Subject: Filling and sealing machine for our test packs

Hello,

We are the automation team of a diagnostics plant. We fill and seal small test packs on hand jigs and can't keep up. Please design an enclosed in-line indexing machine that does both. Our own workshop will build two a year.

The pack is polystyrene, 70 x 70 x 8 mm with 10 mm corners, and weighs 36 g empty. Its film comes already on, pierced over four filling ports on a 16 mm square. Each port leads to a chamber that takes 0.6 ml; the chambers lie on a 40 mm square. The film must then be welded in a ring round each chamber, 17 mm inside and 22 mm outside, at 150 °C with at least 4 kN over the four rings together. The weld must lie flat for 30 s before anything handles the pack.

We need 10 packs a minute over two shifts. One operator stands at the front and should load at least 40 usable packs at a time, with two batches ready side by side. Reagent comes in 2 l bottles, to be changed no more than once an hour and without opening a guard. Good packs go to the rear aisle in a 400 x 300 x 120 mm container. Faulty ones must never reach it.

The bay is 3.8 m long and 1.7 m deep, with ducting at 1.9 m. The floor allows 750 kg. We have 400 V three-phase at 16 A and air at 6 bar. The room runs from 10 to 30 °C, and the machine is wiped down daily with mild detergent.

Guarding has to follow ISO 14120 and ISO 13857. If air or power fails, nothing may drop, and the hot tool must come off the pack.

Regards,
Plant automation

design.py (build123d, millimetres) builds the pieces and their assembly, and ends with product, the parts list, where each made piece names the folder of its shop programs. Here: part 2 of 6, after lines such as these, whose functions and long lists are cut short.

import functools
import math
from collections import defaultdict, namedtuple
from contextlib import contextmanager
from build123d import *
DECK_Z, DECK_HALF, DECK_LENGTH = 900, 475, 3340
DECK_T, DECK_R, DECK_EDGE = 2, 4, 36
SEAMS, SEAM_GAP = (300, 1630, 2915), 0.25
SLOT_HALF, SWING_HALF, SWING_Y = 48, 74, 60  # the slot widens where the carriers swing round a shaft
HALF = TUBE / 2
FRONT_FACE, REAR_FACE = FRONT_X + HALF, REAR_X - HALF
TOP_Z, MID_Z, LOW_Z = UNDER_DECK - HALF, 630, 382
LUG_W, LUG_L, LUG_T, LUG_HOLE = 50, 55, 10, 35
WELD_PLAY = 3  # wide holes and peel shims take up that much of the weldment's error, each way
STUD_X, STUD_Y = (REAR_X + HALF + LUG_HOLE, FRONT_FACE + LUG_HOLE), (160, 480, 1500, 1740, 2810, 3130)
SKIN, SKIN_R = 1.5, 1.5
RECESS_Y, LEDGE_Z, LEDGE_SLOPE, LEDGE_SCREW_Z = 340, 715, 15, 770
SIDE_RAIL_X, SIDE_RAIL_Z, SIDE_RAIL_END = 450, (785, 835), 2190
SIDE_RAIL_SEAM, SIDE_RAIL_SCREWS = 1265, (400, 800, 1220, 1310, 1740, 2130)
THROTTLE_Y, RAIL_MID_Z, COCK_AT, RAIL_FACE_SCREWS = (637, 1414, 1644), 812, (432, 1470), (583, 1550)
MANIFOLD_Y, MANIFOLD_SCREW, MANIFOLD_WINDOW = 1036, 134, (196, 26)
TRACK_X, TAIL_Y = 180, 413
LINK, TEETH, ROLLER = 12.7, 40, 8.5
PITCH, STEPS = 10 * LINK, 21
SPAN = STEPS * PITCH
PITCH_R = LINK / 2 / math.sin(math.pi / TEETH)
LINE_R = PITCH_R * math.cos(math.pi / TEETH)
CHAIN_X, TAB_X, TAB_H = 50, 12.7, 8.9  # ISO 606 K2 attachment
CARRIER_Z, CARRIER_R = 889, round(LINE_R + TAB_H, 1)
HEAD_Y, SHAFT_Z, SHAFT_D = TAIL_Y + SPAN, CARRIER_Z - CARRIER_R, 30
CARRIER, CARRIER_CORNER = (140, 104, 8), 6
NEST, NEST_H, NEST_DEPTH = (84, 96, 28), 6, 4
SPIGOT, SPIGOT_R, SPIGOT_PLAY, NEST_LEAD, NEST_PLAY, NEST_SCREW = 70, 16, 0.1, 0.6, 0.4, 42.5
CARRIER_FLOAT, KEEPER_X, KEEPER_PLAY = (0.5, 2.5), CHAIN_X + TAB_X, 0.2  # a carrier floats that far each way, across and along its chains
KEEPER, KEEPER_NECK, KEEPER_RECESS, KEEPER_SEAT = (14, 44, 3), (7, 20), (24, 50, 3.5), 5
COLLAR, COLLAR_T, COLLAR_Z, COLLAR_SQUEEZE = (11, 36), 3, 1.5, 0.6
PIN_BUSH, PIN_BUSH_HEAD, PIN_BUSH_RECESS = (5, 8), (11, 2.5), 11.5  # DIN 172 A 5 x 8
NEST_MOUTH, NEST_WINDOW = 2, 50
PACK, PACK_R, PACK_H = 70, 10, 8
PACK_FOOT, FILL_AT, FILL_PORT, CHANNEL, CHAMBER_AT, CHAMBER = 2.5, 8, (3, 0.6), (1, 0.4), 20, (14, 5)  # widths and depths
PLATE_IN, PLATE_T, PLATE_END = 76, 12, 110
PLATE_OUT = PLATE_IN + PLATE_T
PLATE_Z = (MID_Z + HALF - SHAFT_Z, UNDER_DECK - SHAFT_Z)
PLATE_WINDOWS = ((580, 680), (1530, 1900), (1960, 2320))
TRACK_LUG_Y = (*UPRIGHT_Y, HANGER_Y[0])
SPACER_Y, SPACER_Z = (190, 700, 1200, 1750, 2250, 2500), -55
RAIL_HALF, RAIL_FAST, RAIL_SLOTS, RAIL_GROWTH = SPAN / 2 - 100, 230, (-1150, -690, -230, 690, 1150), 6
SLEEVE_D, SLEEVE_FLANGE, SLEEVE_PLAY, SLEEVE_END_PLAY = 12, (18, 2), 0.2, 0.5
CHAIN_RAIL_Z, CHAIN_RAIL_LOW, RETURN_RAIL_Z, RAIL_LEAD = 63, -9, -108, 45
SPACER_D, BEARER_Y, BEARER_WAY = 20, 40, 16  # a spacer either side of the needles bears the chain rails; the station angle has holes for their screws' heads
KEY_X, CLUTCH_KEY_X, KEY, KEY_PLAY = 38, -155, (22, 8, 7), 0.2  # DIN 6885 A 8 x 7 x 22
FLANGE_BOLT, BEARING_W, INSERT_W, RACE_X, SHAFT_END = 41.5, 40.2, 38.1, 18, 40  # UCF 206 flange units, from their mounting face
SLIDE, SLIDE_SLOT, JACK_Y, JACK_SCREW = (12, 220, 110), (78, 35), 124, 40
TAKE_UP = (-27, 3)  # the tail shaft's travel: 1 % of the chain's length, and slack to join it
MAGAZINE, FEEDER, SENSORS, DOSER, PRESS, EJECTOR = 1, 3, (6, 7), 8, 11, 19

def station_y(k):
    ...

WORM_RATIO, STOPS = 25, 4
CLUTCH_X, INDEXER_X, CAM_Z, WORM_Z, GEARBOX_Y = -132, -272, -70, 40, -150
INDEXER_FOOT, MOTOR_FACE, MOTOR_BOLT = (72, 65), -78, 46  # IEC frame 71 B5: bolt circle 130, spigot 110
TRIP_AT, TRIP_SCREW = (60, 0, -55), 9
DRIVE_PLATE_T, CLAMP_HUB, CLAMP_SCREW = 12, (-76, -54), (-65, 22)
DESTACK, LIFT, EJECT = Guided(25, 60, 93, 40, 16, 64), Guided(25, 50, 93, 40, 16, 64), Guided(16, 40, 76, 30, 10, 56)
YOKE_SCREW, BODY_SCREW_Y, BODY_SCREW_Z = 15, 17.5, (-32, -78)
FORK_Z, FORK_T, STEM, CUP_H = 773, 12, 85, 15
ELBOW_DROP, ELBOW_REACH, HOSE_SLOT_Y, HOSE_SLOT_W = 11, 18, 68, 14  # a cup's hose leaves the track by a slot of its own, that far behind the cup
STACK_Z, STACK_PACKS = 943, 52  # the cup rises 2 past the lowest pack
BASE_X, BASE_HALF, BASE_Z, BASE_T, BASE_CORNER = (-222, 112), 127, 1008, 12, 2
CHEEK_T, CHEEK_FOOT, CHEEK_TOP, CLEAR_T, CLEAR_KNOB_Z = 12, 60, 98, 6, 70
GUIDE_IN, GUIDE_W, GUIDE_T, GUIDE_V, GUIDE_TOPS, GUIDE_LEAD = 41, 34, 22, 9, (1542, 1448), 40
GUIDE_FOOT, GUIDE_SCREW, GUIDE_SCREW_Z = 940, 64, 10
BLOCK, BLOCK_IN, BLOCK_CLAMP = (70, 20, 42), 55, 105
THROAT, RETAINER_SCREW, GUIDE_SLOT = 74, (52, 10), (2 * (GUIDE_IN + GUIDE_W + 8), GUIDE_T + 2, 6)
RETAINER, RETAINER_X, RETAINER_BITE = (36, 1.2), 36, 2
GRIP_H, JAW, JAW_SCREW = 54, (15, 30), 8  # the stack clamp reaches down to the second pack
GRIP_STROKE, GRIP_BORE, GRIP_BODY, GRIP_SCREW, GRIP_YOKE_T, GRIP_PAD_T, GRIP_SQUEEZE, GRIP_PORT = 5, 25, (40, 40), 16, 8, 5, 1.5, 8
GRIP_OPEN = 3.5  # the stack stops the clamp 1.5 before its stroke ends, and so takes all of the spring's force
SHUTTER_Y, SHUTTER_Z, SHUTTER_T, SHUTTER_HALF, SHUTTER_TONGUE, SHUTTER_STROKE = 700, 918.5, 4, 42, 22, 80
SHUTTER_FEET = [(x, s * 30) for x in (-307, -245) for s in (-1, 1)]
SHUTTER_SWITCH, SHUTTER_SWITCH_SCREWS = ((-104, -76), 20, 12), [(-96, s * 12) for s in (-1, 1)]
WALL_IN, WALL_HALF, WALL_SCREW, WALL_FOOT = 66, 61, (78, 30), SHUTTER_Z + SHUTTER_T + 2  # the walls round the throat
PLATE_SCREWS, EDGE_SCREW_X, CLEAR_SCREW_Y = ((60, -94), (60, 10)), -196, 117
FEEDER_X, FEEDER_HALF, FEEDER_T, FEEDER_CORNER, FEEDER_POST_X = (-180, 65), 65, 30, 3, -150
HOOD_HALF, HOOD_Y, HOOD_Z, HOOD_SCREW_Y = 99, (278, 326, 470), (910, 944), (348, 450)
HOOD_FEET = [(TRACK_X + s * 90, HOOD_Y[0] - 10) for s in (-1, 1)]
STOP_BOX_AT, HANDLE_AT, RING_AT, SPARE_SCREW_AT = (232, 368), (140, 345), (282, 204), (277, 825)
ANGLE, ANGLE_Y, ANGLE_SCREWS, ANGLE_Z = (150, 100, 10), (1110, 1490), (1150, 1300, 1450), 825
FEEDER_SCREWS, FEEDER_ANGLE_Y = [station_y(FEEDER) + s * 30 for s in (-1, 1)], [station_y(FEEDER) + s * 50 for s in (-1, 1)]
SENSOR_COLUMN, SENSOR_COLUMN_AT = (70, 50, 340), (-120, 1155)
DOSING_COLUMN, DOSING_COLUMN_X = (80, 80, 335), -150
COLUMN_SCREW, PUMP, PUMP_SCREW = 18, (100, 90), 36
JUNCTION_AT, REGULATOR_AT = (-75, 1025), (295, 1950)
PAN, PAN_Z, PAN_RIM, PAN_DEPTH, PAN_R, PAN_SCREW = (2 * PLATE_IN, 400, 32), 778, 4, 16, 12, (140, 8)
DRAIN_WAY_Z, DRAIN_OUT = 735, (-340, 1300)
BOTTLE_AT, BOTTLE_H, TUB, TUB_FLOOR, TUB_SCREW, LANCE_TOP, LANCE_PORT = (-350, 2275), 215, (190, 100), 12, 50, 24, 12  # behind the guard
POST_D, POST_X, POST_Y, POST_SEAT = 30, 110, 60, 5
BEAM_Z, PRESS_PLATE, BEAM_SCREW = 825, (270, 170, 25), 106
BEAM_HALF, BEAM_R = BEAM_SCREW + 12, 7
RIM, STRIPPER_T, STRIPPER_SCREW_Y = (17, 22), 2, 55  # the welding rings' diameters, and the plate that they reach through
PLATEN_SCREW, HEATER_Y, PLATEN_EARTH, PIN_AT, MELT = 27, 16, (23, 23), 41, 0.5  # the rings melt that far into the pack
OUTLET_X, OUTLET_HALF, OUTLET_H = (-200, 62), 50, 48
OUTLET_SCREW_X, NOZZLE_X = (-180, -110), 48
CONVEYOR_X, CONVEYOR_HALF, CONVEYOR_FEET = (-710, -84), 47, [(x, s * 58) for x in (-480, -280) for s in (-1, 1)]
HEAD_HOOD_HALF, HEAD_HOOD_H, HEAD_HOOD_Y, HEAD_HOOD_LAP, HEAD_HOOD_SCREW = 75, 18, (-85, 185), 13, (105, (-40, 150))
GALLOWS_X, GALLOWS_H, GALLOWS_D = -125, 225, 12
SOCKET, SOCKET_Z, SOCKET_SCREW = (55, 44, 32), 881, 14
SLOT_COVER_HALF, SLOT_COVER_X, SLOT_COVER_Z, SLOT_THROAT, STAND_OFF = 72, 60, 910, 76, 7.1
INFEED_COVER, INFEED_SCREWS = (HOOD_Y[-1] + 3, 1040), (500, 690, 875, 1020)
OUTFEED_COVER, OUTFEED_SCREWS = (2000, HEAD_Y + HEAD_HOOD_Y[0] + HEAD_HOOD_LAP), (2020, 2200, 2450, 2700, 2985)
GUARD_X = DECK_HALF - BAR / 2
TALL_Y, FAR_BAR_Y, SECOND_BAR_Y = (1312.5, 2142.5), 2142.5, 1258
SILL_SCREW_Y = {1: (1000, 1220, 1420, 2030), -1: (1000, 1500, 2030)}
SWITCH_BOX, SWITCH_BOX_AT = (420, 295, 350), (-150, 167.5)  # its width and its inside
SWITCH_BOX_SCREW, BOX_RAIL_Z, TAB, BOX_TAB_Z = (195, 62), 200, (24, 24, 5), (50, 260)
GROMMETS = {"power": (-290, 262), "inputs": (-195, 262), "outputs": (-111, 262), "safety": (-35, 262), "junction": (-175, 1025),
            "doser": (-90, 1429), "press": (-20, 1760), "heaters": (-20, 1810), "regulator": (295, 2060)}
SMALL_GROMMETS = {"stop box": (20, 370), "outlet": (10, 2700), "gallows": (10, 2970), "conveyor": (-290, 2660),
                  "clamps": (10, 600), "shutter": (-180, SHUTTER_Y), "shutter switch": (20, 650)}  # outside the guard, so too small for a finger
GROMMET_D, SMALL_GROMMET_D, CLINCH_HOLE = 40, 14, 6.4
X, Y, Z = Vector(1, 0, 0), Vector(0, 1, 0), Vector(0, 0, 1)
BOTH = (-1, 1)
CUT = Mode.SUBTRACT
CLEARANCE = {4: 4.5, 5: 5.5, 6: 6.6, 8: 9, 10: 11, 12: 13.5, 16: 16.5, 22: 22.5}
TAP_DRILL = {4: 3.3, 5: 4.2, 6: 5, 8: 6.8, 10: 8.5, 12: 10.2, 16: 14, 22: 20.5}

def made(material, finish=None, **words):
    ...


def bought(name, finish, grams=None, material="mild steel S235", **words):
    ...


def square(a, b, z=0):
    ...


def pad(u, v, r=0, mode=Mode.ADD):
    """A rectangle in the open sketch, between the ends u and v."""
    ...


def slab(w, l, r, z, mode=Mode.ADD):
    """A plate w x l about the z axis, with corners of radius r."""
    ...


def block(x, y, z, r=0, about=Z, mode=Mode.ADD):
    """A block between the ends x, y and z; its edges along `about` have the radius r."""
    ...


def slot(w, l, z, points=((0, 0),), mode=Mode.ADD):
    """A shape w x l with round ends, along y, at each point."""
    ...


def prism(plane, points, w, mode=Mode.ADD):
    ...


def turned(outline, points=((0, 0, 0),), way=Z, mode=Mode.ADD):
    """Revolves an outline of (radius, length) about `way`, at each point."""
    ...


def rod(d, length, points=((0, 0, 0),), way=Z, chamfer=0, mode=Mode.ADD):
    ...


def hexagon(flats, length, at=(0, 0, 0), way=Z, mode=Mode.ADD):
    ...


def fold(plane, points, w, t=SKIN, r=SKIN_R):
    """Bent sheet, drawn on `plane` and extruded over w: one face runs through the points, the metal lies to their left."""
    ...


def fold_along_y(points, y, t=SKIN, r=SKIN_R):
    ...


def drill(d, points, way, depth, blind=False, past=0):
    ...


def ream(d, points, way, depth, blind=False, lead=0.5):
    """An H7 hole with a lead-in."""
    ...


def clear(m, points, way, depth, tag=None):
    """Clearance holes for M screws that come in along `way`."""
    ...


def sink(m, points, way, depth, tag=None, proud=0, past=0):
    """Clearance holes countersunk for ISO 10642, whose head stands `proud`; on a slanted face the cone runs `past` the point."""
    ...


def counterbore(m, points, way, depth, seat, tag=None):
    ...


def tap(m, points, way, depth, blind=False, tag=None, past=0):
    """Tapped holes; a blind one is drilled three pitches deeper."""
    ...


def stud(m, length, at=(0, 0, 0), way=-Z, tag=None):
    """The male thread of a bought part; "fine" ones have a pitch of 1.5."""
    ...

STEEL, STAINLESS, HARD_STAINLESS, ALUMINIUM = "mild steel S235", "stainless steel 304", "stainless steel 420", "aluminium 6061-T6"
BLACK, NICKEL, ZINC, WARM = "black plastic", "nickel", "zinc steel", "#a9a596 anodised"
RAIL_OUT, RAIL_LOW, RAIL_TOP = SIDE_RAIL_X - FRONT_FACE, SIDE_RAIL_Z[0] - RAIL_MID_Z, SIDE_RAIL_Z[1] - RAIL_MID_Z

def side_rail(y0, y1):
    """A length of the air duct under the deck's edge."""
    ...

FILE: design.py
@made(STAINLESS)
def make_near_side_rail():
    (wide, high), middle = MANIFOLD_WINDOW, MANIFOLD_Y - RECESS_Y
    with BuildPart() as part:
        side_rail(RECESS_Y, SIDE_RAIL_SEAM)
        block((RAIL_OUT - SKIN, RAIL_OUT), (middle - wide / 2, middle + wide / 2), high / 2, 3, X, CUT)
        clear(5, [(RAIL_OUT, middle + s * MANIFOLD_SCREW, 0) for s in BOTH], -X, SKIN, "manifold")
    return part.part


@made(STAINLESS)
def make_far_side_rail():
    with BuildPart() as part:
        side_rail(SIDE_RAIL_SEAM, SIDE_RAIL_END)
        clear(8, [(COCK_AT[0] - FRONT_FACE, COCK_AT[1] - RECESS_Y, RAIL_LOW)], Z, SKIN)
    return part.part


@bought("panel throttle valve M16 with knob", BLACK, 90)
def make_throttle():
    with BuildPart() as part:
        turned([(0, 0), (13, 0), (13, 3), (7, 4), (7, 10), (14, 12), (14, 22), (11, 25), (0, 25)])
        stud(16, 14, tag="fine")
        rod(12, (14, 30), way=-Z)
    return part.part


@bought("air manifold with five push-in test points", "#3a3d40 paint", 480, ALUMINIUM)
def make_manifold():
    with BuildPart() as part:
        block((-22, 0), MANIFOLD_SCREW + 14, 15)
        turned([(2, 0), (9, 0), (9, 7), (6, 8), (6, 14), (2, 14)], [(0, 38 * k, 0) for k in range(-2, 3)], X)
        tap(5, [(0, s * MANIFOLD_SCREW, 0) for s in BOTH], -X, 12, blind=True)
    return part.part


@bought("drain cock M8 with wing", NICKEL, 60)
def make_drain_cock():
    with BuildPart() as part:
        stud(8, 12)
        hexagon(14, (0, 8))
        rod(11, (8, 38))
        block(5, 20, (38, 46), 4)
    return part.part


# ---------------------------------------------------------------- deck

CHEEK_X = (TRACK_X + BASE_X[0] + CHEEK_T / 2, TRACK_X + BASE_X[1] - CHEEK_T / 2)
CLINCH_NUTS = ([(TRACK_X + s * (HOOD_HALF - 5), y) for s in BOTH for y in HOOD_SCREW_Y]
               + [(TRACK_X + x, station_y(EJECTOR) + s * (OUTLET_HALF + 14)) for s in BOTH for x in OUTLET_SCREW_X]
               + [(TRACK_X + x, station_y(EJECTOR) + y) for x, y in CONVEYOR_FEET]
               + [(TRACK_X + s * HEAD_HOOD_SCREW[0], HEAD_Y + y) for s in BOTH for y in HEAD_HOOD_SCREW[1]]
               + [(TRACK_X + x, SHUTTER_Y + y) for x, y in SHUTTER_FEET + SHUTTER_SWITCH_SCREWS] + [SPARE_SCREW_AT]
               + [(SWITCH_BOX_AT[0] + x, SWITCH_BOX_AT[1] + y) for x, y, _ in square(*SWITCH_BOX_SCREW)])
STAND_OFFS = [(TRACK_X + s * SLOT_COVER_X, y) for s in BOTH for y in (*INFEED_SCREWS, *OUTFEED_SCREWS, *(station_y(PRESS) + k * STRIPPER_SCREW_Y for k in BOTH))] + HOOD_FEET
COLUMN_SCREWS = ([(TRACK_X + SENSOR_COLUMN_AT[0] - 6 + s * 15, SENSOR_COLUMN_AT[1]) for s in BOTH]
                 + [(TRACK_X + DOSING_COLUMN_X + x, station_y(DOSER) + y) for x, y, _ in square(COLUMN_SCREW, COLUMN_SCREW)])
DECK_SCREWS = {  # from below: thread and places
    "cheeks": (6, [(x, station_y(MAGAZINE) + s * CHEEK_FOOT) for x in CHEEK_X for s in BOTH]),
    "feeder": (8, [(TRACK_X + FEEDER_POST_X, y) for y in FEEDER_SCREWS]),
    "columns": (8, COLUMN_SCREWS),
    "junction": (5, [(JUNCTION_AT[0] + s * 45, JUNCTION_AT[1]) for s in BOTH]),
    "regulator": (5, [(REGULATOR_AT[0], REGULATOR_AT[1] + s * 14) for s in BOTH]),
    "ring": (8, [RING_AT]),
    "tub": (5, [(BOTTLE_AT[0], BOTTLE_AT[1] + s * TUB_SCREW) for s in BOTH]),
    "sills": (5, [(s * GUARD_X, y) for s in BOTH for y in SILL_SCREW_Y[s]]),
    "posts": (5, [(GUARD_X, y) for y in TALL_Y]),
}
DECK_BOUNDS = (0, *SEAMS, DECK_LENGTH)


def on_deck(points, k, side):
    """The points that fall on section k of the deck, on that side of the track (0: both)."""
    return [(x, y) for x, y in points if DECK_BOUNDS[k] < y < DECK_BOUNDS[k + 1] and side * (x - TRACK_X) >= 0]


def deck(k, side=0):
    """Section k of the deck, its origin on top at its near end."""
    start, length = DECK_BOUNDS[k], DECK_BOUNDS[k + 1] - DECK_BOUNDS[k]
    bend, a, low = DECK_R + DECK_T, DECK_HALF, -DECK_EDGE
    y = (bend if k == 0 else SEAM_GAP, length - (bend if k == len(SEAMS) else SEAM_GAP))
    section = {0: [(a, low), (a, 0), (-a, 0), (-a, low)], 1: [(a, low), (a, 0), (TRACK_X, 0)], -1: [(TRACK_X, 0), (-a, 0), (-a, low)]}[side]
    fold_along_y(section, y, DECK_T, DECK_R)
    if not side:
        edge, way = (0, 1) if k == 0 else (length, -1)
        fold(Plane.YZ, [(edge + way * 20, 0), (edge, 0), (edge, low)][::way], a - bend, DECK_T, DECK_R)
        for s in BOTH:  # the flanges meet at the corner
            block((s * (a - bend), s * a), (edge, edge + way * DECK_T), (low, -bend - 2))
            block((s * (a - DECK_T), s * a), (edge + way * (DECK_T + 0.4), edge + way * bend), (low, -bend - 2))
    slots = [(SLOT_HALF, SEAMS[0], HEAD_Y + PITCH + NEST[1] / 2 + 6), (SWING_HALF, TAIL_Y - SWING_Y + TAKE_UP[0], TAIL_Y + SWING_Y), (SWING_HALF, HEAD_Y - SWING_Y, HEAD_Y + SWING_Y)]
    for half, y0, y1 in slots * (k > 0):
        block((TRACK_X - half, TRACK_X + half), (y0 - start, y1 - start), (-DECK_T, 0), mode=CUT)

    def here(points):
        return [(x, y - start, -DECK_T) for x, y in on_deck(points, k, side)]

    posts = [(TRACK_X + x, station_y(PRESS) + y) for x, y, _ in square(POST_X, POST_Y)]
    for d, points in ((6, [(x, y) for x in STUD_X for y in STUD_Y]), (CLINCH_HOLE, CLINCH_NUTS), (STAND_OFF, STAND_OFFS), (GROMMET_D, GROMMETS.values()),
                      (SMALL_GROMMET_D, SMALL_GROMMETS.values()), (POST_D + 2, posts), (GALLOWS_D + 2, [(TRACK_X + GALLOWS_X, station_y(EJECTOR + 1))])):
        if here(points):
            drill(d, here(points), Z, DECK_T)
    for tag, (m, points) in DECK_SCREWS.items():
        if here(points):
            clear(m, here(points), Z, DECK_T, tag)


@made(STAINLESS)
def make_near_deck():
    with BuildPart() as part:
        deck(0)
    return part.part


@made(STAINLESS)
def make_front_magazine_deck():
    with BuildPart() as part:
        deck(1, 1)
    return part.part


@made(STAINLESS)
def make_rear_magazine_deck():
    with BuildPart() as part:
        deck(1, -1)
    return part.part


@made(STAINLESS)
def make_front_press_deck():
    with BuildPart() as part:
        deck(2, 1)
    return part.part


@made(STAINLESS)
def make_rear_press_deck():
    with BuildPart() as part:
        deck(2, -1)
    return part.part


@made(STAINLESS)
def make_far_deck():
    with BuildPart() as part:
        deck(3)
    return part.part


@bought("ring handle 70 with tapped boss M8", "#4a4844 paint", 70)
def make_ring_handle():
    with BuildPart() as part:
        hexagon(22, (0, 12))
        turned([(0, 12), (9, 12), (9, 22), (5, 26), (0, 26)])
        with Locations((-17, 19, 6)):
            Torus(34, 2.5)
        tap(8, [(0, 0, 0)], Z, 12, blind=True)
    return part.part



LIFTERS = {"cup fork": (DESTACK, (MAGAZINE + 1) * PITCH), "second fork": (DESTACK, (FEEDER + 1) * PITCH), "ejector": (EJECT, EJECTOR * PITCH)}
CUPS = {"cup fork": MAGAZINE, "second fork": FEEDER}
SLIDE_SCREWS = [(y + sum(TAKE_UP) / 2, z) for y, z, _ in square(*SLIDE_SLOT)]
FORK_LOW = FORK_Z - SHAFT_Z
BEARERS = [(DOSER * PITCH + s * BEARER_Y, CHAIN_RAIL_Z + CHAIN_RAIL_LOW - SPACER_D / 2) for s in BOTH]
SPACERS = [(y, SPACER_Z) for y in SPACER_Y] + BEARERS


def body_screws(size, x=0, y=0, z=0):
    """Where a guided cylinder's body is screwed on; its yoke's face is at z."""
    return [(x, y + s * BODY_SCREW_Y, z + h) for s in BOTH for h in BODY_SCREW_Z]


def track_plate(side):
    """A side of the track; its origin is on the tail shaft, at the inner face."""
    x, out, way = (0, side * PLATE_T), side * PLATE_T, X * -side
    beam = (BEAM_Z - SHAFT_Z, BEAM_Z - SHAFT_Z + PRESS_PLATE[2])
    block(x, (-PLATE_END, SPAN + PLATE_END), PLATE_Z, 8, X)
    block(x, (TAKE_UP[0] - 20, TAKE_UP[1] + 20), 20, 19, X, CUT)
    for window in PLATE_WINDOWS:
        block(x, window, (-30, 40), 20, X, CUT)
    block(x, [PRESS * PITCH + s * (PRESS_PLATE[1] / 2 + BEAM_R) for s in BOTH], (beam[0], beam[1] + 0.5), mode=CUT)
    drill(40, [(out, SPAN, 0)], way, PLATE_T)
    tap(10, [(out, SPAN + y, z) for y, z, _ in square(FLANGE_BOLT, FLANGE_BOLT)], way, PLATE_T)
    tap(8, [(out, y, z) for y, z in SLIDE_SCREWS], way, PLATE_T)
    tap(6, [(out, JACK_Y, s * 16) for s in BOTH] + [(out, y - TAIL_Y, PLATE_Z[0] + LUG_HOLE) for y in TRACK_LUG_Y], way, PLATE_T)
    clear(8, [(out, y, z) for y, z in SPACERS] + [(out, PRESS * PITCH + s * BEAM_SCREW, sum(beam) / 2) for s in BOTH], way, PLATE_T)
    for tag, z in (("chain rail", CHAIN_RAIL_Z), ("return rail", RETURN_RAIL_Z)):
        clear(6, [(out, SPAN / 2 + RAIL_FAST, z)], way, PLATE_T, tag)
        with BuildSketch(Plane.YZ) as slots:
            with Locations([(SPAN / 2 + y, z) for y in RAIL_SLOTS]):
                SlotCenterToCenter(2 * RAIL_GROWTH, SLEEVE_D + SLEEVE_PLAY)
        extrude(slots.sketch, amount=PLATE_T, dir=-way, mode=CUT)
    clear(6, [(out, DOSER * PITCH + s * PAN_SCREW[0], PAN_Z + PAN_SCREW[1] - SHAFT_Z) for s in BOTH], way, PLATE_T, "pan")


@made(ALUMINIUM)
def make_front_track_plate():
    with BuildPart() as part:
        track_plate(1)
    return part.part


@made(ALUMINIUM)
def make_rear_track_plate():
    with BuildPart() as part:
        track_plate(-1)
        for size, y in LIFTERS.values():
            block((-PLATE_T, 0), (y - 28, y + 28), (FORK_LOW - 4, FORK_LOW + FORK_T + size.stroke + 4), 3, X, CUT)
            tap(6, body_screws(size, -PLATE_T, y, FORK_LOW), X, PLATE_T)
        with BuildSketch(Plane.YZ):
            with Locations([(k * PITCH + HOSE_SLOT_Y, FORK_LOW - ELBOW_DROP + (DESTACK.stroke + HOSE_SLOT_W) / 2 - 4) for k in CUPS.values()]):
                SlotOverall(DESTACK.stroke + HOSE_SLOT_W, HOSE_SLOT_W, rotation=90)
        extrude(amount=-PLATE_T, mode=CUT)
        drill(14, [(-PLATE_T, DOSER * PITCH, DRAIN_WAY_Z - SHAFT_Z)], X, PLATE_T)
        tap(8, [(-PLATE_T, y - TAIL_Y, ANGLE_Z - SHAFT_Z) for y in (*ANGLE_SCREWS, *FEEDER_SCREWS)], X, PLATE_T)
        tap(6, [(-PLATE_T, (EJECTOR + 1) * PITCH + s * SOCKET_SCREW, SOCKET_Z - SHAFT_Z) for s in BOTH], X, PLATE_T)
    return part.part


def tie_rod(d, length, m, depth):
    rod(d, length, chamfer=0.5)
    tap(m, [(0, 0, 0)], Z, depth, blind=True)
    tap(m, [(0, 0, length)], -Z, depth, blind=True)


@made(ALUMINIUM)
def make_spacer():
    """Two bear the chain rails against the needles' thrust, and are set in their screws' holes for the seals' squeeze."""
    with BuildPart() as part:
        tie_rod(SPACER_D, 2 * PLATE_IN, 8, 22)
    return part.part


@made("acetal (POM)", "#e8e8e0 plastic")
def make_drip_pan():
    """Lies between the chain's runs under the needles. It takes priming shots and spills, and keeps them from the return run and the switchgear."""
    (w, l, h), (y, z) = PAN, PAN_SCREW
    with BuildPart() as part:
        slab(w, l, PAN_RIM, (0, h))
        slab(w - 2 * PAN_RIM, l - 2 * PAN_RIM, PAN_R, (h - PAN_DEPTH, h), CUT)
        tap(8, [(0, 0, 0)], Z, h - PAN_DEPTH)
        for side in BOTH:
            tap(6, [(side * w / 2, s * y, z) for s in BOTH], X * -side, 16, blind=True)
    return part.part


@bought("hose barb M8 with sealing ring, for 8 mm tube", "chrome", material="stainless steel 316")
def make_drain_barb():
    with BuildPart() as part:
        stud(8, 14)
        hexagon(13, (0, 5))
        rod(7, (5, 14))
        rod(5, (-14, 14), mode=CUT)
    return part.part


RAIL_RIB = PLATE_IN - CHAIN_X
CHAIN_RAIL = [(0, CHAIN_RAIL_LOW), (38, CHAIN_RAIL_LOW), (38, 11), (RAIL_RIB + 3.5, 11), (RAIL_RIB + 3.5, LINE_R - ROLLER / 2 - 0.05 - CHAIN_RAIL_Z),
              (RAIL_RIB - 3.5, LINE_R - ROLLER / 2 - 0.05 - CHAIN_RAIL_Z), (RAIL_RIB - 3.5, 11), (0, 11)]
RETURN_BED, RETURN_WALL = -CARRIER_R - CARRIER[2] - 0.05 - RETURN_RAIL_Z, PLATE_IN - CARRIER[0] / 2 - 0.3
RETURN_RAIL = [(0, -10), (24, -10), (24, RETURN_BED), (RETURN_WALL, RETURN_BED), (RETURN_WALL, 18), (0, 18)]


def wear_rail(section):
    """Its ends slope, and lift what sags between sprocket and rail."""
    run = 20 * math.tan(math.radians(RAIL_LEAD))
    prism(Plane.XZ, section, RAIL_HALF + run)
    prism(Plane.YZ, [(-RAIL_HALF - run, -20), (RAIL_HALF + run, -20), (RAIL_HALF - run, 20), (run - RAIL_HALF, 20)], 40, Mode.INTERSECT)
    tap(6, [(0, y, 0) for y in (RAIL_FAST, *RAIL_SLOTS)], X, 17, blind=True)


@made("HDPE", "#2f7a4a plastic")
def make_chain_rail():
    """The rollers run on its rib."""
    with BuildPart() as part:
        wear_rail(CHAIN_RAIL)
    return part.part


@made("HDPE", "#2f7a4a plastic")
def make_return_rail():
    """The returning carriers slide on it, face down."""
    with BuildPart() as part:
        wear_rail(RETURN_RAIL)
    return part.part


@made("brass C360")
def make_rail_sleeve():
    """Longer than the track plate is thick, so that its screw is tight and the rail still slides."""
    (flange, t), r, length = SLEEVE_FLANGE, SLEEVE_D / 2, PLATE_T + SLEEVE_END_PLAY
    with BuildPart() as part:
        turned([(0, -length), (r - 0.3, -length), (r, 0.3 - length), (r, 0), (flange / 2, 0), (flange / 2, t), (0, t)])
        clear(6, [(0, 0, t)], -Z, length + t)
    return part.part


def key_shape(x, z, height, play=0, mode=Mode.ADD):
    with BuildSketch(Plane.XY.offset(z)) as outline:
        with Locations((x, 0)):
            SlotOverall(KEY[0] + play, KEY[1])
    extrude(outline.sketch, amount=height, dir=Z, mode=mode)


KEY_FLOOR, SHAFT_LEAD = SHAFT_D / 2 - 4, 1
HEAD_SHAFT, TAIL_SHAFT = (CLUTCH_X - 38, PLATE_OUT + SHAFT_END), PLATE_OUT + SLIDE[0] + SHAFT_END


def shaft(length, keys):
    rod(SHAFT_D, length, way=X, chamfer=SHAFT_LEAD)
    for x in keys:
        key_shape(x, KEY_FLOOR, 5, KEY_PLAY, CUT)


@made("hardened shaft steel", "chrome")
def make_head_shaft():
    with BuildPart() as part:
        shaft(HEAD_SHAFT, (-KEY_X, KEY_X, CLUTCH_KEY_X))
    return part.part


@made("hardened shaft steel", "chrome")
def make_tail_shaft():
    with BuildPart() as part:
        shaft((-TAIL_SHAFT, TAIL_SHAFT), (-KEY_X, KEY_X))
    return part.part


@bought("parallel key DIN 6885 A 8 x 7 x 22", "steel C45", material="steel C45")
def make_key():
    with BuildPart() as part:
        key_shape(0, 0, KEY[2])
    return part.part


def keyed_bore(length):
    rod(SHAFT_D, length, way=X, mode=CUT)
    block(length, KEY[1] / 2, (0, KEY_FLOOR + KEY[2] + 0.3), mode=CUT)


@bought("sprocket 08B-1, 40 teeth, bore 30 H7 with keyway", "blackened steel", material="steel C45")
def make_sprocket():
    with BuildPart() as part:
        with BuildSketch(Plane.YZ):
            Circle(84)
            with PolarLocations(0, TEETH, start_angle=180 / TEETH):
                with Locations((PITCH_R - 0.2, 0)):
                    Circle(ROLLER / 2 + 0.15, mode=CUT)
                Polygon((PITCH_R - 1.3, -ROLLER / 2), (85, -5.7), (85, 5.7), (PITCH_R - 1.3, ROLLER / 2), align=None, mode=CUT)
        extrude(amount=3.6, both=True)
        rod(62, (-26, 0), way=X, chamfer=1)
        keyed_bore((-26, 4))
        tap(6, [(KEY_X - CHAIN_X, 0, 31)], -Z, 13)
    return part.part


def chain(pins, tabs):
    """A length of chain through the pins (y, z); each tab is the place of an attachment, whose two nuts take a carrier."""
    with BuildSketch(Plane.YZ.offset(3.9)) as plates:
        with Locations(pins):
            Circle(5.9)
        with Locations(*[Pos((a[0] + b[0]) / 2, (a[1] + b[1]) / 2) * Rot(0, 0, math.degrees(math.atan2(b[1] - a[1], b[0] - a[0]))) for a, b in zip(pins, pins[1:])]):
            Rectangle(LINK, 8)
    extrude(plates.sketch, amount=3.2, dir=X)
    extrude(plates.sketch.moved(Pos(-11, 0, 0)), amount=3.2, dir=X)
    rod(ROLLER, (-3.9, 3.9), [(0, y, z) for y, z in pins], X)
    top = CARRIER_R - LINE_R
    with Locations(*[tab * Pos(12.25, 0, top - 2) for tab in tabs]):
        Box(13.5, 23, 4)
    up = Plane(tabs[0]).z_dir
    tap(4, [(tab * Pos(TAB_X, s * LINK / 2, top)).position for tab in tabs for s in BOTH], -up, 4)


CHAIN = "stainless roller chain 08B-1, 460 links, pre-stretched and matched within 0.05 %, K2 attachment with welded M4 nuts on every tenth"


@bought(CHAIN, STAINLESS, 2100, STAINLESS)
def make_chain_run():
    with BuildPart() as part:
        chain([((k - 0.5) * LINK - SPAN / 2, 0) for k in range(10 * STEPS + 2)], [Pos(0, k * PITCH - SPAN / 2, 0) for k in range(STEPS + 1)])
    return part.part


@bought(CHAIN, STAINLESS, 170, STAINLESS)
def make_chain_wrap():
    turns = [(2 * k - 1) * math.pi / TEETH for k in range(2, TEETH // 2)]
    with BuildPart() as part:
        chain([(PITCH_R * math.sin(a), PITCH_R * math.cos(a)) for a in turns], [Rot(-90, 0, 0) * Pos(0, 0, LINE_R)])
    return part.part


KEEPERS, PIN_BUSHES = [(s * KEEPER_X, 0) for s in BOTH], [(s * PIN_AT, s * PIN_AT) for s in BOTH]
RECESS_X = KEEPER_X - KEEPER[0] / 2 - 2 * CARRIER_FLOAT[0]


@made(ALUMINIUM)
def make_carrier():
    """Lies on the chains' attachments, loose under two keepers, so that the press's pins move it and not the chain."""
    (w, l, t), (wide, long, r) = CARRIER, KEEPER_RECESS
    with BuildPart() as part:
        block(w / 2, l / 2, (0, t), CARRIER_CORNER)
        block(SPIGOT / 2, SPIGOT / 2, (0, t), SPIGOT_R, mode=CUT)
        for s in BOTH:
            block((s * RECESS_X, s * (RECESS_X + wide)), long / 2, (KEEPER_SEAT, t), r, mode=CUT)
        slot(*COLLAR, (COLLAR_Z, t), KEEPERS, CUT)
        slot(*(size + 2 * play for size, play in zip(KEEPER_NECK, CARRIER_FLOAT)), (0, t), KEEPERS, CUT)
        tap(4, [(0, s * NEST_SCREW, t) for s in BOTH], -Z, t)
        rod(PIN_BUSH_RECESS, PIN_BUSH_HEAD[1], [(*p, t) for p in PIN_BUSHES], -Z, mode=CUT)
        ream(PIN_BUSH[1], [(*p, t - PIN_BUSH_HEAD[1]) for p in PIN_BUSHES], -Z, t - PIN_BUSH_HEAD[1], lead=0.3)
    return part.part


@made("brass C360")
def make_keeper():
    """Screwed tight to an attachment through the carrier's slot; its flange holds the carrier down with 0.2 of play."""
    neck, top = KEEPER_SEAT + KEEPER_PLAY, CARRIER[2]
    with BuildPart() as part:
        slab(*KEEPER, (neck, top))
        slot(*KEEPER_NECK, (0, neck))
        sink(4, [(0, s * LINK / 2, top) for s in BOTH], -Z, top)
    return part.part


@made("foam", "#c9b27a plastic")
def make_centring_collar():
    """Cellular polyurethane round a keeper's neck, a little longer than its pocket. Two centre a carrier with 14 N/mm:
    drawing it in from 2.5 off takes 35 N, and bends each locating pin by 55 MPa."""
    with BuildPart() as part:
        slot(COLLAR[0], COLLAR[1] + COLLAR_SQUEEZE, (0, COLLAR_T))
        slot(*KEEPER_NECK, (0, COLLAR_T), mode=CUT)
    return part.part

@bought("headed drill bush DIN 172 A 5 x 8, hardened and ground, outside 8 n6", "blackened steel", material="case-hardening steel 16MnCr5")
def make_pin_bush():
    """Takes a locating pin; its head lies flush, and the pin's shoulder lands on it."""
    (bore, seat), (head, high), length = (d / 2 for d in PIN_BUSH), PIN_BUSH_HEAD, CARRIER[2]
    with BuildPart() as part:
        turned([(bore + 0.6, 0), (bore, -0.6), (bore, -length), (seat - 0.3, -length), (seat, 0.6 - length), (seat, -high), (head / 2, -high), (head / 2, 0)])
    return part.part


@made("acetal (POM)", "#e8332a plastic")
def make_nest():
    """Changed from above with the format. Its spigot passes the press's load straight to the anvil."""
    with BuildPart() as part:
        slab(*NEST, (0, NEST_H))
        slab(SPIGOT - SPIGOT_PLAY, SPIGOT - SPIGOT_PLAY, SPIGOT_R, (-CARRIER[2], 0))
        chamfer(part.edges().group_by(Axis.Z)[0], NEST_LEAD)
        slab(PACK + NEST_PLAY, PACK + NEST_PLAY, PACK_R, (NEST_H - NEST_DEPTH, NEST_H), CUT)
        chamfer(part.faces().sort_by(Axis.Z)[-1].inner_wires().edges(), NEST_MOUTH)
        rod(NEST_WINDOW, (-CARRIER[2], NEST_H), mode=CUT)
        sink(4, [(0, s * NEST_SCREW, NEST_H) for s in BOTH], -Z, NEST_H)
    return part.part


def packs(count):
    """A pile of packs, which are alike all four ways round. The sloping foot finds the nest, and leaves a notch in the pile for the retainers."""
    with BuildSketch(*[Plane.XY.offset(k * PACK_H + PACK_FOOT) for k in range(count)]) as outlines:
        pad(PACK / 2, PACK / 2, PACK_R)
    extrude(outlines.sketch, amount=PACK_H - PACK_FOOT, dir=Z)
    extrude(outlines.sketch, amount=-PACK_FOOT, taper=45)
    # A channel leads from each filling port to a chamber of 0.77 ml, and on to the corner as its vent. A dose of 0.6 ml passes it in a second at 0.013 bar.
    # The pump's suck-back empties port and channel, and the platen welds a ring round each chamber.
    top = count * PACK_H
    rod(*FILL_PORT, square(FILL_AT, FILL_AT, top), -Z, mode=CUT)
    rod(*CHAMBER, square(CHAMBER_AT, CHAMBER_AT, top), -Z, mode=CUT)
    with BuildSketch(Plane.XY.offset(top)) as channels:
        with PolarLocations(math.hypot(FILL_AT, FILL_AT), 4, start_angle=45):
            Rectangle(PACK / 2, CHANNEL[0], align=(Align.MIN, Align.CENTER))
    extrude(channels.sketch, amount=CHANNEL[1], dir=-Z, mode=CUT)


@bought("diagnostic pack 70 x 70", "#e4e6e8 plastic", 36, "PS", prop=True)
def make_pack():
    with BuildPart() as part:
        packs(1)
    return part.part


def weld_rings(z, play=0, mode=Mode.ADD):
    (low, high), inner, outer = z, RIM[0] / 2 - play, RIM[1] / 2 + play
    turned([(inner, low), (outer, low), (outer, high), (inner, high)], square(CHAMBER_AT, CHAMBER_AT), mode=mode)


@bought("diagnostic pack 70 x 70, filled and sealed", "#e4e6e8 plastic", 39, "PS", prop=True)
def make_sealed_pack():
    with BuildPart() as part:
        packs(1)
        weld_rings((PACK_H - MELT, PACK_H), 0.1, CUT)
    return part.part


@bought("stack of 52 empty diagnostic packs", "#dcdee0 plastic", 36 * STACK_PACKS, "PS", prop=True)
def make_pack_stack():
    with BuildPart() as part:
        packs(STACK_PACKS)
    return part.part


FLANGE_UNIT = "flange bearing unit UCF 206, sealed"


def inner_ring(play):
    start, hub, race, (near, far) = BEARING_W - INSERT_W, 22 + play, 26 + play, (RACE_X + s * (6 + play) for s in BOTH)
    return [(SHAFT_D / 2, start), (hub, start), (hub, near), (race, near), (race, far), (hub, far), (hub, BEARING_W), (SHAFT_D / 2, BEARING_W)]


@bought(FLANGE_UNIT, "#2c4a6b paint", 850, "cast iron")
def make_bearing_housing():
    with BuildPart() as part:
        block((0, 14), 54, 54, 12, X)
        turned([(0, 14), (41, 14), (37, 31), (0, 31)], way=X)
        seat = inner_ring(0.05)[2:-1]
        turned([(0, 0), (seat[0][0], 0), *seat, (0, BEARING_W)], way=X, mode=CUT)
        clear(10, [(14, y, z) for y, z, _ in square(FLANGE_BOLT, FLANGE_BOLT)], -X, 14)
    return part.part


@bought(FLANGE_UNIT, "chrome", 250, "bearing steel 100Cr6")
def make_bearing_ring():
    with BuildPart() as part:
        turned(inner_ring(0), way=X)
        tap(6, [(BEARING_W - 4.5, 0, 22)], -Z, 7.5)
    return part.part


@made(STEEL, ZINC)
def make_tension_slide():
    t, l, h = SLIDE
    with BuildPart() as part:
        block((0, t), l / 2, h / 2, 6, X)
        with BuildSketch(Plane.YZ):
            with Locations([p[:2] for p in square(*SLIDE_SLOT)]):
                SlotCenterToCenter(TAKE_UP[1] - TAKE_UP[0], CLEARANCE[8])
        extrude(amount=t, mode=CUT)
        drill(46, [(t, 0, 0)], -X, t)
        tap(10, [(t, y, z) for y, z, _ in square(FLANGE_BOLT, FLANGE_BOLT)], -X, t)
    return part.part


@made(STEEL, ZINC)
def make_jack_block():
    with BuildPart() as part:
        block((0, 20), 10, 25)
        clear(6, [(20, 0, s * 16) for s in BOTH], -X, 20)
        tap(6, [(SLIDE[0] / 2, 10, 0)], -Y, 20)
    return part.part


@bought("single-position ball-detent overload coupling 60 N m, flexible, one keyed and one clamping hub, bores 30 H7", "#b9bcbf paint", 1900)
def make_clutch():
    """With its slit hub eased, the chain is turned against the indexer until a carrier stands true under the press."""
    (end, neck), (x, z) = CLAMP_HUB, CLAMP_SCREW
    with BuildPart() as part:
        turned([(0, 0), (30, 0), (31, -1), (31, -30), (42, -30), (42, -44), (38, -44), (38, -47), (42, -47), (42, neck), (35, neck), (35, end + 1), (34, end), (0, end)], way=X)
        rod(SHAFT_D, (end, 0), way=X, mode=CUT)
        keyed_bore((HEAD_SHAFT[0] - CLUTCH_X, 0))
        block((end, neck), 1, (0, 35), mode=CUT)
        block((neck - 1.5, neck), 35, (0, 35), mode=CUT)
        counterbore(8, [(x, 32, z)], -Y, 31, 20)
        tap(8, [(x, -1, z)], -Y, 30, tag="clamp")
        tap(6, [(CLUTCH_KEY_X - CLUTCH_X, 0, 31)], -Z, 13)
    return part.part


@bought("inductive block switch 24 V PNP, 8 mm range", "#e2b23a plastic", 40, "PBT-GF30")
def make_trip_switch():
    """Sees the clutch's ring move when it lets go."""
    with BuildPart() as part:
        block((0, 36), 16, 9, 2, X)
        clear(4, [(36, s * TRIP_SCREW, 0) for s in BOTH], -X, 36)
    return part.part


INDEXER = "roller-gear cam index gearbox, 4 stops, 270 deg, centres 70"
INDEXER_LOW = MID_Z + HALF + DRIVE_PLATE_T + WELD_PLAY - SHAFT_Z
CAM_D, GEARBOX_BORE, INDEXER_HALF, GEARBOX_BOLT, ENCODER_SCREW, ENCODER_HUB = 20, 18, 85, 40, 36, 48


@bought(INDEXER, "#56707f paint", 11500, "cast iron")
def make_indexer_housing():
    with BuildPart() as part:
        block(60, INDEXER_HALF, (INDEXER_LOW, 78), 10, X)
        block(INDEXER_FOOT[0] + 12, INDEXER_HALF - 6, (INDEXER_LOW, INDEXER_LOW + 14), 6)
        block(46, INDEXER_HALF - 16, (INDEXER_LOW + 14, 64), 10, X, CUT)
        rod(SHAFT_D + 0.06, (-56, 60), way=X, mode=CUT)
        rod(CAM_D + 0.06, (-INDEXER_HALF, INDEXER_HALF), [(0, 0, CAM_Z)], Y, mode=CUT)
        clear(8, square(*INDEXER_FOOT, INDEXER_LOW + 14), -Z, 14)
        tap(6, [(x, -INDEXER_HALF, CAM_Z + z) for x, z, _ in square(GEARBOX_BOLT + 10, GEARBOX_BOLT)], Y, 12, blind=True)
        tap(4, [(s * ENCODER_SCREW, INDEXER_HALF, CAM_Z) for s in BOTH], -Y, 10, blind=True)
        tap(4, [Vector(TRIP_AT) + Y * (s * TRIP_SCREW) for s in BOTH], -X, 10.5, blind=True)
    return part.part


@bought(INDEXER, "chrome", 1800, "alloy steel 42CrMo4")
def make_index_turret():
    end = HEAD_SHAFT[0] - 2 - INDEXER_X
    with BuildPart() as part:
        rod(SHAFT_D, (-55, end), way=X, chamfer=0.5)
        rod(42, (-45.95, 45.95), way=X)
        rod(70, (-15, 15), way=X)
        for k in range(2 * STOPS):  # cam followers
            rod(14, (30, 49.5), way=Z.rotate(Axis.X, 180 / STOPS * (k + 0.5)))
    return part.part


@bought(INDEXER, "chrome", 1700, "case-hardening steel 16MnCr5")
def make_index_cam():
    waist = [(-CAM_Z - 51 * math.cos(math.radians(a)), 51 * math.sin(math.radians(a))) for a in range(-45, 46, 9)]
    with BuildPart() as part:
        rod(CAM_D, (GEARBOX_Y + 36, INDEXER_HALF + ENCODER_HUB), way=Y, chamfer=0.5)
        rod(GEARBOX_BORE, (GEARBOX_Y - 34, 0), way=Y, chamfer=0.5)
        rod(30, (-INDEXER_HALF + 16.05, INDEXER_HALF - 16.05), way=Y)
        turned([(0, waist[0][1]), *waist, (0, waist[-1][1])], way=Y)
        block(3, (GEARBOX_Y - 20, GEARBOX_Y + 20), (0, GEARBOX_BORE / 2 + 2.5))
    return part.part


GEARBOX = "worm gearbox size 40, 25:1, hollow shaft 18, IEC 71 B5 input"


@bought(GEARBOX, "#56707f paint", 1900, "aluminium A380")
def make_gearbox_housing():
    neck = -INDEXER_HALF - GEARBOX_Y
    with BuildPart() as part:
        block(41, 34, (-42, WORM_Z + 24), 10, Y)
        rod(46, (34, neck), way=Y)
        block(GEARBOX_BOLT + 18, (neck - 8, neck), GEARBOX_BOLT + 8, 8, Y)
        rod(56, (MOTOR_FACE, -40), [(0, 0, WORM_Z)], X)
        rod(160, (MOTOR_FACE, MOTOR_FACE + 10), [(0, 0, WORM_Z)], X)
        rod(110, (MOTOR_FACE, MOTOR_FACE + 4), [(0, 0, WORM_Z)], X, mode=CUT)
        rod(66, (-14, 14), way=Y, mode=CUT)
        rod(35.06, (-34, neck), way=Y, mode=CUT)
        rod(24.06, (MOTOR_FACE, 34), [(0, 0, WORM_Z)], X, mode=CUT)
        rod(30, (-28.05, -21.95), [(0, 0, WORM_Z)], X, mode=CUT)
        clear(6, [(x, neck - 8, z) for x, z, _ in square(GEARBOX_BOLT + 10, GEARBOX_BOLT)], Y, 8)
        clear(8, [(MOTOR_FACE + 10, y, WORM_Z + z) for y, z, _ in square(MOTOR_BOLT, MOTOR_BOLT)], -X, 10)
    return part.part


@bought(GEARBOX, "phosphor bronze", 600, "phosphor bronze")
def make_worm_wheel():
    with BuildPart() as part:
        rod(35, (-34, 34), way=Y)
        rod(60, (-13.95, 13.95), way=Y)
        rod(GEARBOX_BORE, (-34, 34), way=Y, mode=CUT)
        block(3, 34, (0, GEARBOX_BORE / 2 + 2.8), mode=CUT)
    return part.part


@bought(GEARBOX, "chrome", 300, "case-hardening steel 16MnCr5")
def make_worm():
    with BuildPart() as part:
        turned([(0, MOTOR_FACE + 5), (12, MOTOR_FACE + 5), (12, -28), (14.5, -28), (14.5, -22), (9, -22), (9, 22), (12, 22), (12, 33), (0, 33)], way=X)
        rod(14, (MOTOR_FACE, MOTOR_FACE + 32), way=X, mode=CUT)
        block((MOTOR_FACE, MOTOR_FACE + 32), 2.5, (0, 9.3), mode=CUT)
    return part.part


MOTOR = "three-phase brake motor IEC 71 B5, 400 V 0.37 kW 1400 rpm, brake 5 N m"


@bought(MOTOR, "#56707f paint", 7200, "aluminium A380")
def make_motor_stator():
    with BuildPart() as part:
        turned([(0, 3.5), (55, 3.5), (55, 0), (80, 0), (80, -10), (52, -12), (56, -30), (56, -175), (66, -180), (66, -252), (58, -262), (0, -262)], way=X)
        with BuildSketch(Plane.YZ.offset(-170)):
            with PolarLocations(60, 24):
                Rectangle(12, 3)
        extrude(amount=135)
        block((-135, -50), (-104, -50), 40, 6, Y)  # terminal box
        rod(17.06, (-245, 4), way=X, mode=CUT)
        rod(61, (-150, -50), way=X, mode=CUT)
        rod(96, (-205, -184), way=X, mode=CUT)
        rod(120, (-250, -222), way=X, mode=CUT)
        rod(12, (-262, -250), [(0, 38 * math.cos(k * math.pi / 6), 38 * math.sin(k * math.pi / 6)) for k in range(12)], X, mode=CUT)
        tap(8, [(0, y, z) for y, z, _ in square(MOTOR_BOLT, MOTOR_BOLT)], -X, 12)
    return part.part


@bought(MOTOR, "steel C45", 2300, "steel C45")
def make_motor_rotor():
    with BuildPart() as part:
        rod(17, (-244, 0), way=X)
        rod(14, (0, 30), way=X, chamfer=0.5)
        block((6, 26), 2.5, (0, 9))
        rod(60, (-149.95, -50.05), way=X)
        rod(90, (-198, -191), way=X)  # brake disc
        with BuildSketch(Plane.YZ.offset(-244)):  # fan
            with PolarLocations(31, 7):
                Rectangle(50, 2)
        extrude(amount=18)
    return part.part


ENCODER = "absolute hollow-shaft encoder 58, bore 20, with dwell switch output"


@bought(ENCODER, "#2b2d30 paint", 260, ALUMINIUM)
def make_encoder_body():
    with BuildPart() as part:
        block(ENCODER_SCREW + 7, (0, 3), 10, 5, Y)
        rod(58, 38, way=Y, chamfer=1)
        rod(14, (25, 42), [(0, 22, 0)])
        rod(30.1, 38, way=Y, mode=CUT)
        rod(40, (12, 18), way=Y, mode=CUT)
        clear(4, [(s * ENCODER_SCREW, 3, 0) for s in BOTH], -Y, 3)
    return part.part


@bought(ENCODER, "chrome", 60)
def make_encoder_hub():
    with BuildPart() as part:
        turned([(CAM_D / 2, 2), (15, 2), (15, 12.1), (19, 12.1), (19, 17.9), (15, 17.9), (15, ENCODER_HUB), (CAM_D / 2, ENCODER_HUB)], way=Y)
        tap(4, [(15, ENCODER_HUB - 5, 0)], -X, 6)
    return part.part


# ---------------------------------------------------------------- destacker and ejector

YOKE_T, YOKE_GAP, PISTON_T, BODY_END = 10, 6, 12, 14


def body_length(size):
    return max(size.stroke + PISTON_T + 2 * BODY_END, -BODY_SCREW_Z[1] - 8)


def guided_body(size):
    """The body of a guided cylinder, screwed on by its face x = 0. The yoke's face is z = 0, and moves along +z."""
    top, mid = -YOKE_T - YOKE_GAP, -size.thick / 2
    low, rest = top - body_length(size), top - BODY_END - size.stroke - PISTON_T
    block((-size.thick, 0), size.width / 2, (low, top), 3)
    rod(size.guide + 0.06, (low, top), [(mid, s * size.spacing / 2, 0) for s in BOTH], mode=CUT)
    rod(size.bore, (rest, top - BODY_END), [(mid, 0, 0)], mode=CUT)
    rod(size.bore / 2 + 0.06, (rest, top), [(mid, 0, 0)], mode=CUT)
    rod(11, 16, [(-size.thick, 0, z) for z in (top - 8, low + 8)], -X)  # throttle fittings
    for z in (top - 34, rest + 4):  # end switches
        block((mid - 3, mid + 3), (size.width / 2, size.width / 2 + 4), (z, z + 22))
    clear(6, body_screws(size, -size.thick), X, size.thick)


def guided_rod(size):
    top, mid = -YOKE_T - YOKE_GAP, -size.thick / 2
    rest = top - BODY_END - size.stroke - PISTON_T
    block((2 - size.thick, -2), size.width / 2 - 1, (-YOKE_T, 0), 3)
    rod(size.guide, (top - body_length(size), -YOKE_T), [(mid, s * size.spacing / 2, 0) for s in BOTH])
    rod(size.bore / 2, (rest, -YOKE_T), [(mid, 0, 0)])
    rod(size.bore - 0.1, (rest, rest + PISTON_T), [(mid, 0, 0)])
    tap(6, [(mid, s * YOKE_SCREW, 0) for s in BOTH], -Z, YOKE_T)


def guided_name(size, extra=""):
    return f"guided air cylinder {size.bore} x {size.stroke} with buffers and two switches{extra}"


@bought(guided_name(DESTACK), ALUMINIUM, 900, ALUMINIUM)
def make_destacker_cylinder():
    with BuildPart() as part:
        guided_body(DESTACK)
    return part.part


@bought(guided_name(DESTACK), "chrome", 600)
def make_destacker_yoke():
    with BuildPart() as part:
        guided_rod(DESTACK)
    return part.part


@bought(guided_name(EJECT), ALUMINIUM, 420, ALUMINIUM)
def make_ejector_cylinder():
    with BuildPart() as part:
        guided_body(EJECT)
    return part.part


@bought(guided_name(EJECT), "chrome", 260)
def make_ejector_yoke():
    with BuildPart() as part:
        guided_rod(EJECT)
    return part.part


def arm(size, stem):
    """Reaches from a cylinder's yoke through the rear plate to the track's middle, and along it to the stem."""
    yoke = -PLATE_OUT - size.thick / 2
    with BuildSketch() as outline:
        pad((yoke - 13, 15), 25)
        pad(15, (stem - 15, 15))
        fillet(outline.vertices(), 5)
    extrude(outline.sketch, amount=FORK_T)
    clear(6, [(yoke, s * YOKE_SCREW, FORK_T) for s in BOTH], -Z, FORK_T)
    clear(8, [(0, stem, 0)], Z, FORK_T)


@made(ALUMINIUM)
def make_cup_fork():
    """Each magazine has its own fork, cylinder and cup; the controller works those of the magazine in use."""
    with BuildPart() as part:
        arm(DESTACK, -PITCH)
    return part.part


@made(ALUMINIUM)
def make_ejector_arm():
    with BuildPart() as part:
        arm(EJECT, 0)
    return part.part


@made(ALUMINIUM)
def make_stem():
    """Hollow, so that the vacuum reaches the cup."""
    with BuildPart() as part:
        rod(14, STEM, chamfer=0.5)
        for z, way in ((0, Z), (STEM, -Z)):
            drill(TAP_DRILL[8], [(0, 0, z)], way, STEM / 2)
            tap(8, [(0, 0, z)], way, 16)
    return part.part


@bought("flat suction cup 40 with M8 nipple and sealing ring", "#3f6fb5 plastic", 16, "silicone")
def make_suction_cup():
    """Pulls 70 N at 0.7 bar of vacuum."""
    with BuildPart() as part:
        stud(8, 10)
        turned([(0, 0), (7, 0), (7, 7), (20, CUP_H - 2), (20, CUP_H), (18, CUP_H), (2, 9), (0, 9)])
        rod(4, (-10, CUP_H), mode=CUT)
    return part.part


@bought("push-in swivel elbow M8 x 24 with sealing ring, for 6 mm tube", NICKEL, 16, "brass C360")
def make_vacuum_fitting():
    with BuildPart() as part:
        stud(8, 24)
        hexagon(13, (0, 6))
        rod(12, (6, ELBOW_DROP + 6))
        rod(9, ELBOW_REACH, [(0, 0, ELBOW_DROP)], -Y)
        rod(5, (-24, ELBOW_DROP + 3), mode=CUT)
        rod(4, ELBOW_REACH, [(0, 0, ELBOW_DROP)], -Y, mode=CUT)
    return part.part


@bought("rubber buffer 30 x 15 with M8 stud", "black rubber", 25, "rubber")
def make_pusher_pad():
    with BuildPart() as part:
        stud(8, 10)
        rod(30, CUP_H, chamfer=1)
    return part.part


# ---------------------------------------------------------------- magazines

DIAGONAL, ACROSS = (X + Y).normalized(), (X - Y).normalized()
BLOCK_MID = GUIDE_T / 2 + BLOCK[1] / 2
JAW_X, GRIP_YOKE_X = PACK / 2 + JAW[0] / 2, GRIP_SQUEEZE - PACK / 2 - GRIP_PAD_T
GRIP_X = GRIP_YOKE_X - GRIP_YOKE_T - GRIP_OPEN - GRIP_BODY[0] / 2
GRIPS = {"stack clamp": MAGAZINE, "second clamp": FEEDER}
LEVEL_SENSOR_AT = {MAGAZINE: (-58, 28), FEEDER: (FEEDER_X[1] - 7, -22)}


def throat_taps(k):
    """For what hangs under a magazine's plate: retainers, jaw, clamp cylinder and level sensor."""
    y, x = RETAINER_SCREW
    clamp = [(at, s * half, 0) for at, half in ((JAW_X, JAW_SCREW), (GRIP_X, GRIP_SCREW)) for s in BOTH]
    tap(4, [*square(x, y), *clamp, (*LEVEL_SENSOR_AT[k], 0)], Z, 7.5, blind=True)


@made(ALUMINIUM, "#c4c3b8 anodised")
def make_magazine_plate():
    with BuildPart() as part:
        with BuildSketch():
            pad(BASE_X, BASE_HALF, BASE_CORNER)
            pad(THROAT / 2, THROAT / 2, PACK_R, CUT)
            RectangleRounded(*GUIDE_SLOT, rotation=45, mode=CUT)
        extrude(amount=BASE_T)
        sink(6, [(x - TRACK_X, s * CHEEK_TOP, BASE_T) for x in CHEEK_X for s in BOTH], -Z, BASE_T)
        tap(6, [DIAGONAL * (s * BLOCK_CLAMP) + ACROSS * BLOCK_MID + Z * BASE_T for s in BOTH], -Z, BASE_T, tag="blocks")
        tap(6, [(*p, BASE_T) for p in PLATE_SCREWS], -Z, BASE_T, tag="spare")
        walls = [Vector(WALL_SCREW[0], s * WALL_SCREW[1]).rotate(Axis.Z, 90 * k) for k in (-1, 0, 1) for s in BOTH]
        tap(4, walls, Z, 7.5, blind=True)
        throat_taps(MAGAZINE)
        for x, way in zip(BASE_X, (X, -X)):
            tap(4, [(x, s * CLEAR_SCREW_Y, BASE_T / 2) for s in BOTH], way, 8, blind=True)
        tap(5, [(EDGE_SCREW_X, -BASE_HALF, BASE_T / 2)], Y, 10, blind=True)
    return part.part


@made("aluminium 5052-H32", "#3b3d3e anodised")
def make_throat_wall():
    """Three hang under the magazine plate, down to 2 above the shutter; the clamp cylinder takes the fourth side."""
    with BuildPart() as part:
        fold_along_y([(WALL_SCREW[0] + 8, 0), (WALL_IN, 0), (WALL_IN, WALL_FOOT - BASE_Z)], WALL_HALF)
        clear(4, [(WALL_SCREW[0], s * WALL_SCREW[1], -SKIN) for s in BOTH], Z, SKIN)
    return part.part


@made(ALUMINIUM)
def make_magazine_cheek():
    high = BASE_Z - DECK_Z
    with BuildPart() as part:
        block(CHEEK_T / 2, CHEEK_TOP + 14, (0, high), 2, X)
        block(CHEEK_T / 2, CHEEK_TOP - 12, (16, 56), 8, X, CUT)
        tap(6, [(0, s * CHEEK_FOOT, 0) for s in BOTH], Z, 16)
        tap(6, [(0, s * CHEEK_TOP, high) for s in BOTH], -Z, 16, blind=True)
        tap(6, [(CHEEK_T / 2, 0, CLEAR_KNOB_Z)], -X, CHEEK_T)
        tap(6, [(CHEEK_T / 2, -CHEEK_TOP, CLEAR_KNOB_Z + 6)], -X, CHEEK_T)
    return part.part


@made("acrylic", "clear")
def make_clear_side():
    with BuildPart() as part:
        with BuildSketch(Plane.YZ):
            pad(BASE_HALF + 5, (0, BASE_Z + BASE_T - DECK_Z - 1), 3)
            pad(BASE_HALF - 12, (-10, 42), 5, CUT)
        extrude(amount=CLEAR_T)
        clear(6, [(CLEAR_T, 0, CLEAR_KNOB_Z)], -X, CLEAR_T, "knob")
        clear(6, [(CLEAR_T, -CHEEK_TOP, CLEAR_KNOB_Z + 6)], -X, CLEAR_T, "latch")
        clear(4, [(CLEAR_T, s * CLEAR_SCREW_Y, BASE_Z + BASE_T / 2 - DECK_Z) for s in BOTH], -X, CLEAR_T)
    return part.part


def star_knob(d, length):
    turned([(0, 0), (7, 0), (7, 10), (d / 2, 13), (d / 2, 21), (d / 2 - 3, 23), (0, 23)])
    rod(d / 4, (10, 23), [X.rotate(Axis.Z, 60 * k) * (0.57 * d) for k in range(6)], mode=CUT)
    stud(6, length)


@bought("star knob 25 with M6 x 16 stud", BLACK, 14, "PA6")
def make_side_knob():
    with BuildPart() as part:
        star_knob(25, 16)
    return part.part


@bought("thumb screw 16 with M6 x 16 stud", "#e07b2a plastic", 9, "PA6")
def make_thumb_screw():
    with BuildPart() as part:
        rod(16, 20, chamfer=2)
        stud(6, 16)
    return part.part


def guide(top):
    """Holds a corner of the stack in its vee; +x points away from the stack, and the top slopes in as a lead."""
    rise = GUIDE_W / 2 * math.tan(math.radians(GUIDE_LEAD))
    high, screw_z = top - GUIDE_FOOT, BASE_Z + BASE_T + BLOCK[2] / 2 - GUIDE_FOOT
    prism(Plane.XZ, [(-GUIDE_W / 2, 0), (GUIDE_W / 2, 0), (GUIDE_W / 2, high + rise), (-GUIDE_W / 2, high - rise)], GUIDE_T / 2)
    prism(Plane.XY, [(-GUIDE_W / 2, -GUIDE_V), (GUIDE_V - GUIDE_W / 2, 0), (-GUIDE_W / 2, GUIDE_V)], (0, high), CUT)
    tap(5, [(GUIDE_SCREW - GUIDE_IN - GUIDE_W / 2, -GUIDE_T / 2, screw_z + s * GUIDE_SCREW_Z) for s in BOTH], Y, GUIDE_T)


@made(ALUMINIUM, WARM)
def make_tall_guide():
    with BuildPart() as part:
        guide(GUIDE_TOPS[0])
    return part.part


@made(ALUMINIUM, WARM)
def make_short_guide():
    with BuildPart() as part:
        guide(GUIDE_TOPS[1])
    return part.part


@made(ALUMINIUM, "#8c7f68 anodised")
def make_guide_block():
    l, w, h = BLOCK
    with BuildPart() as part:
        block((0, l), w / 2, h / 2)
        clear(5, [(GUIDE_SCREW - BLOCK_IN, -w / 2, s * GUIDE_SCREW_Z) for s in BOTH], Y, w)
        drill(8, [(BLOCK_CLAMP - BLOCK_IN, 0, h / 2)], -Z, h)  # wide, so that the guide can be set to the stack
    return part.part


@made("stainless spring steel 301")
def make_retainer():
    """A leaf spring of 7.4 N/mm; its leg guides the pile, and the lowest pack's foot lies on its 45 deg ramp. Two give way at 27 to 46 N, by the friction: they carry a stack of 18 N
    that is loaded by hand, and the cup's 70 N draw a pack past them. They never have to catch the stack, which the clamp holds meanwhile."""
    (wide, t), (screw_x, screw_y), foot = RETAINER, RETAINER_SCREW, STACK_Z - BASE_Z - PACK / 2 + PACK_FOOT
    ramp = [(x, foot + x) for x in (RETAINER_X, PACK / 2 - RETAINER_BITE)]
    with BuildPart() as part:
        fold_along_y([(screw_x + 8, 0), (RETAINER_X, 0), *ramp], wide / 2, t, 4 * t)
        clear(4, [(screw_x, s * screw_y, -t) for s in BOTH], Z, t)
    return part.part


STACK_CLAMP = f"guided clamp cylinder {GRIP_BORE} x {GRIP_STROKE}, shut by its spring with 80 N, opened by air"
GRIP_AXIS, GRIP_RODS = [(GRIP_X, 0, -GRIP_H / 2)], [(GRIP_X, 0, s * 19 - GRIP_H / 2) for s in BOTH]
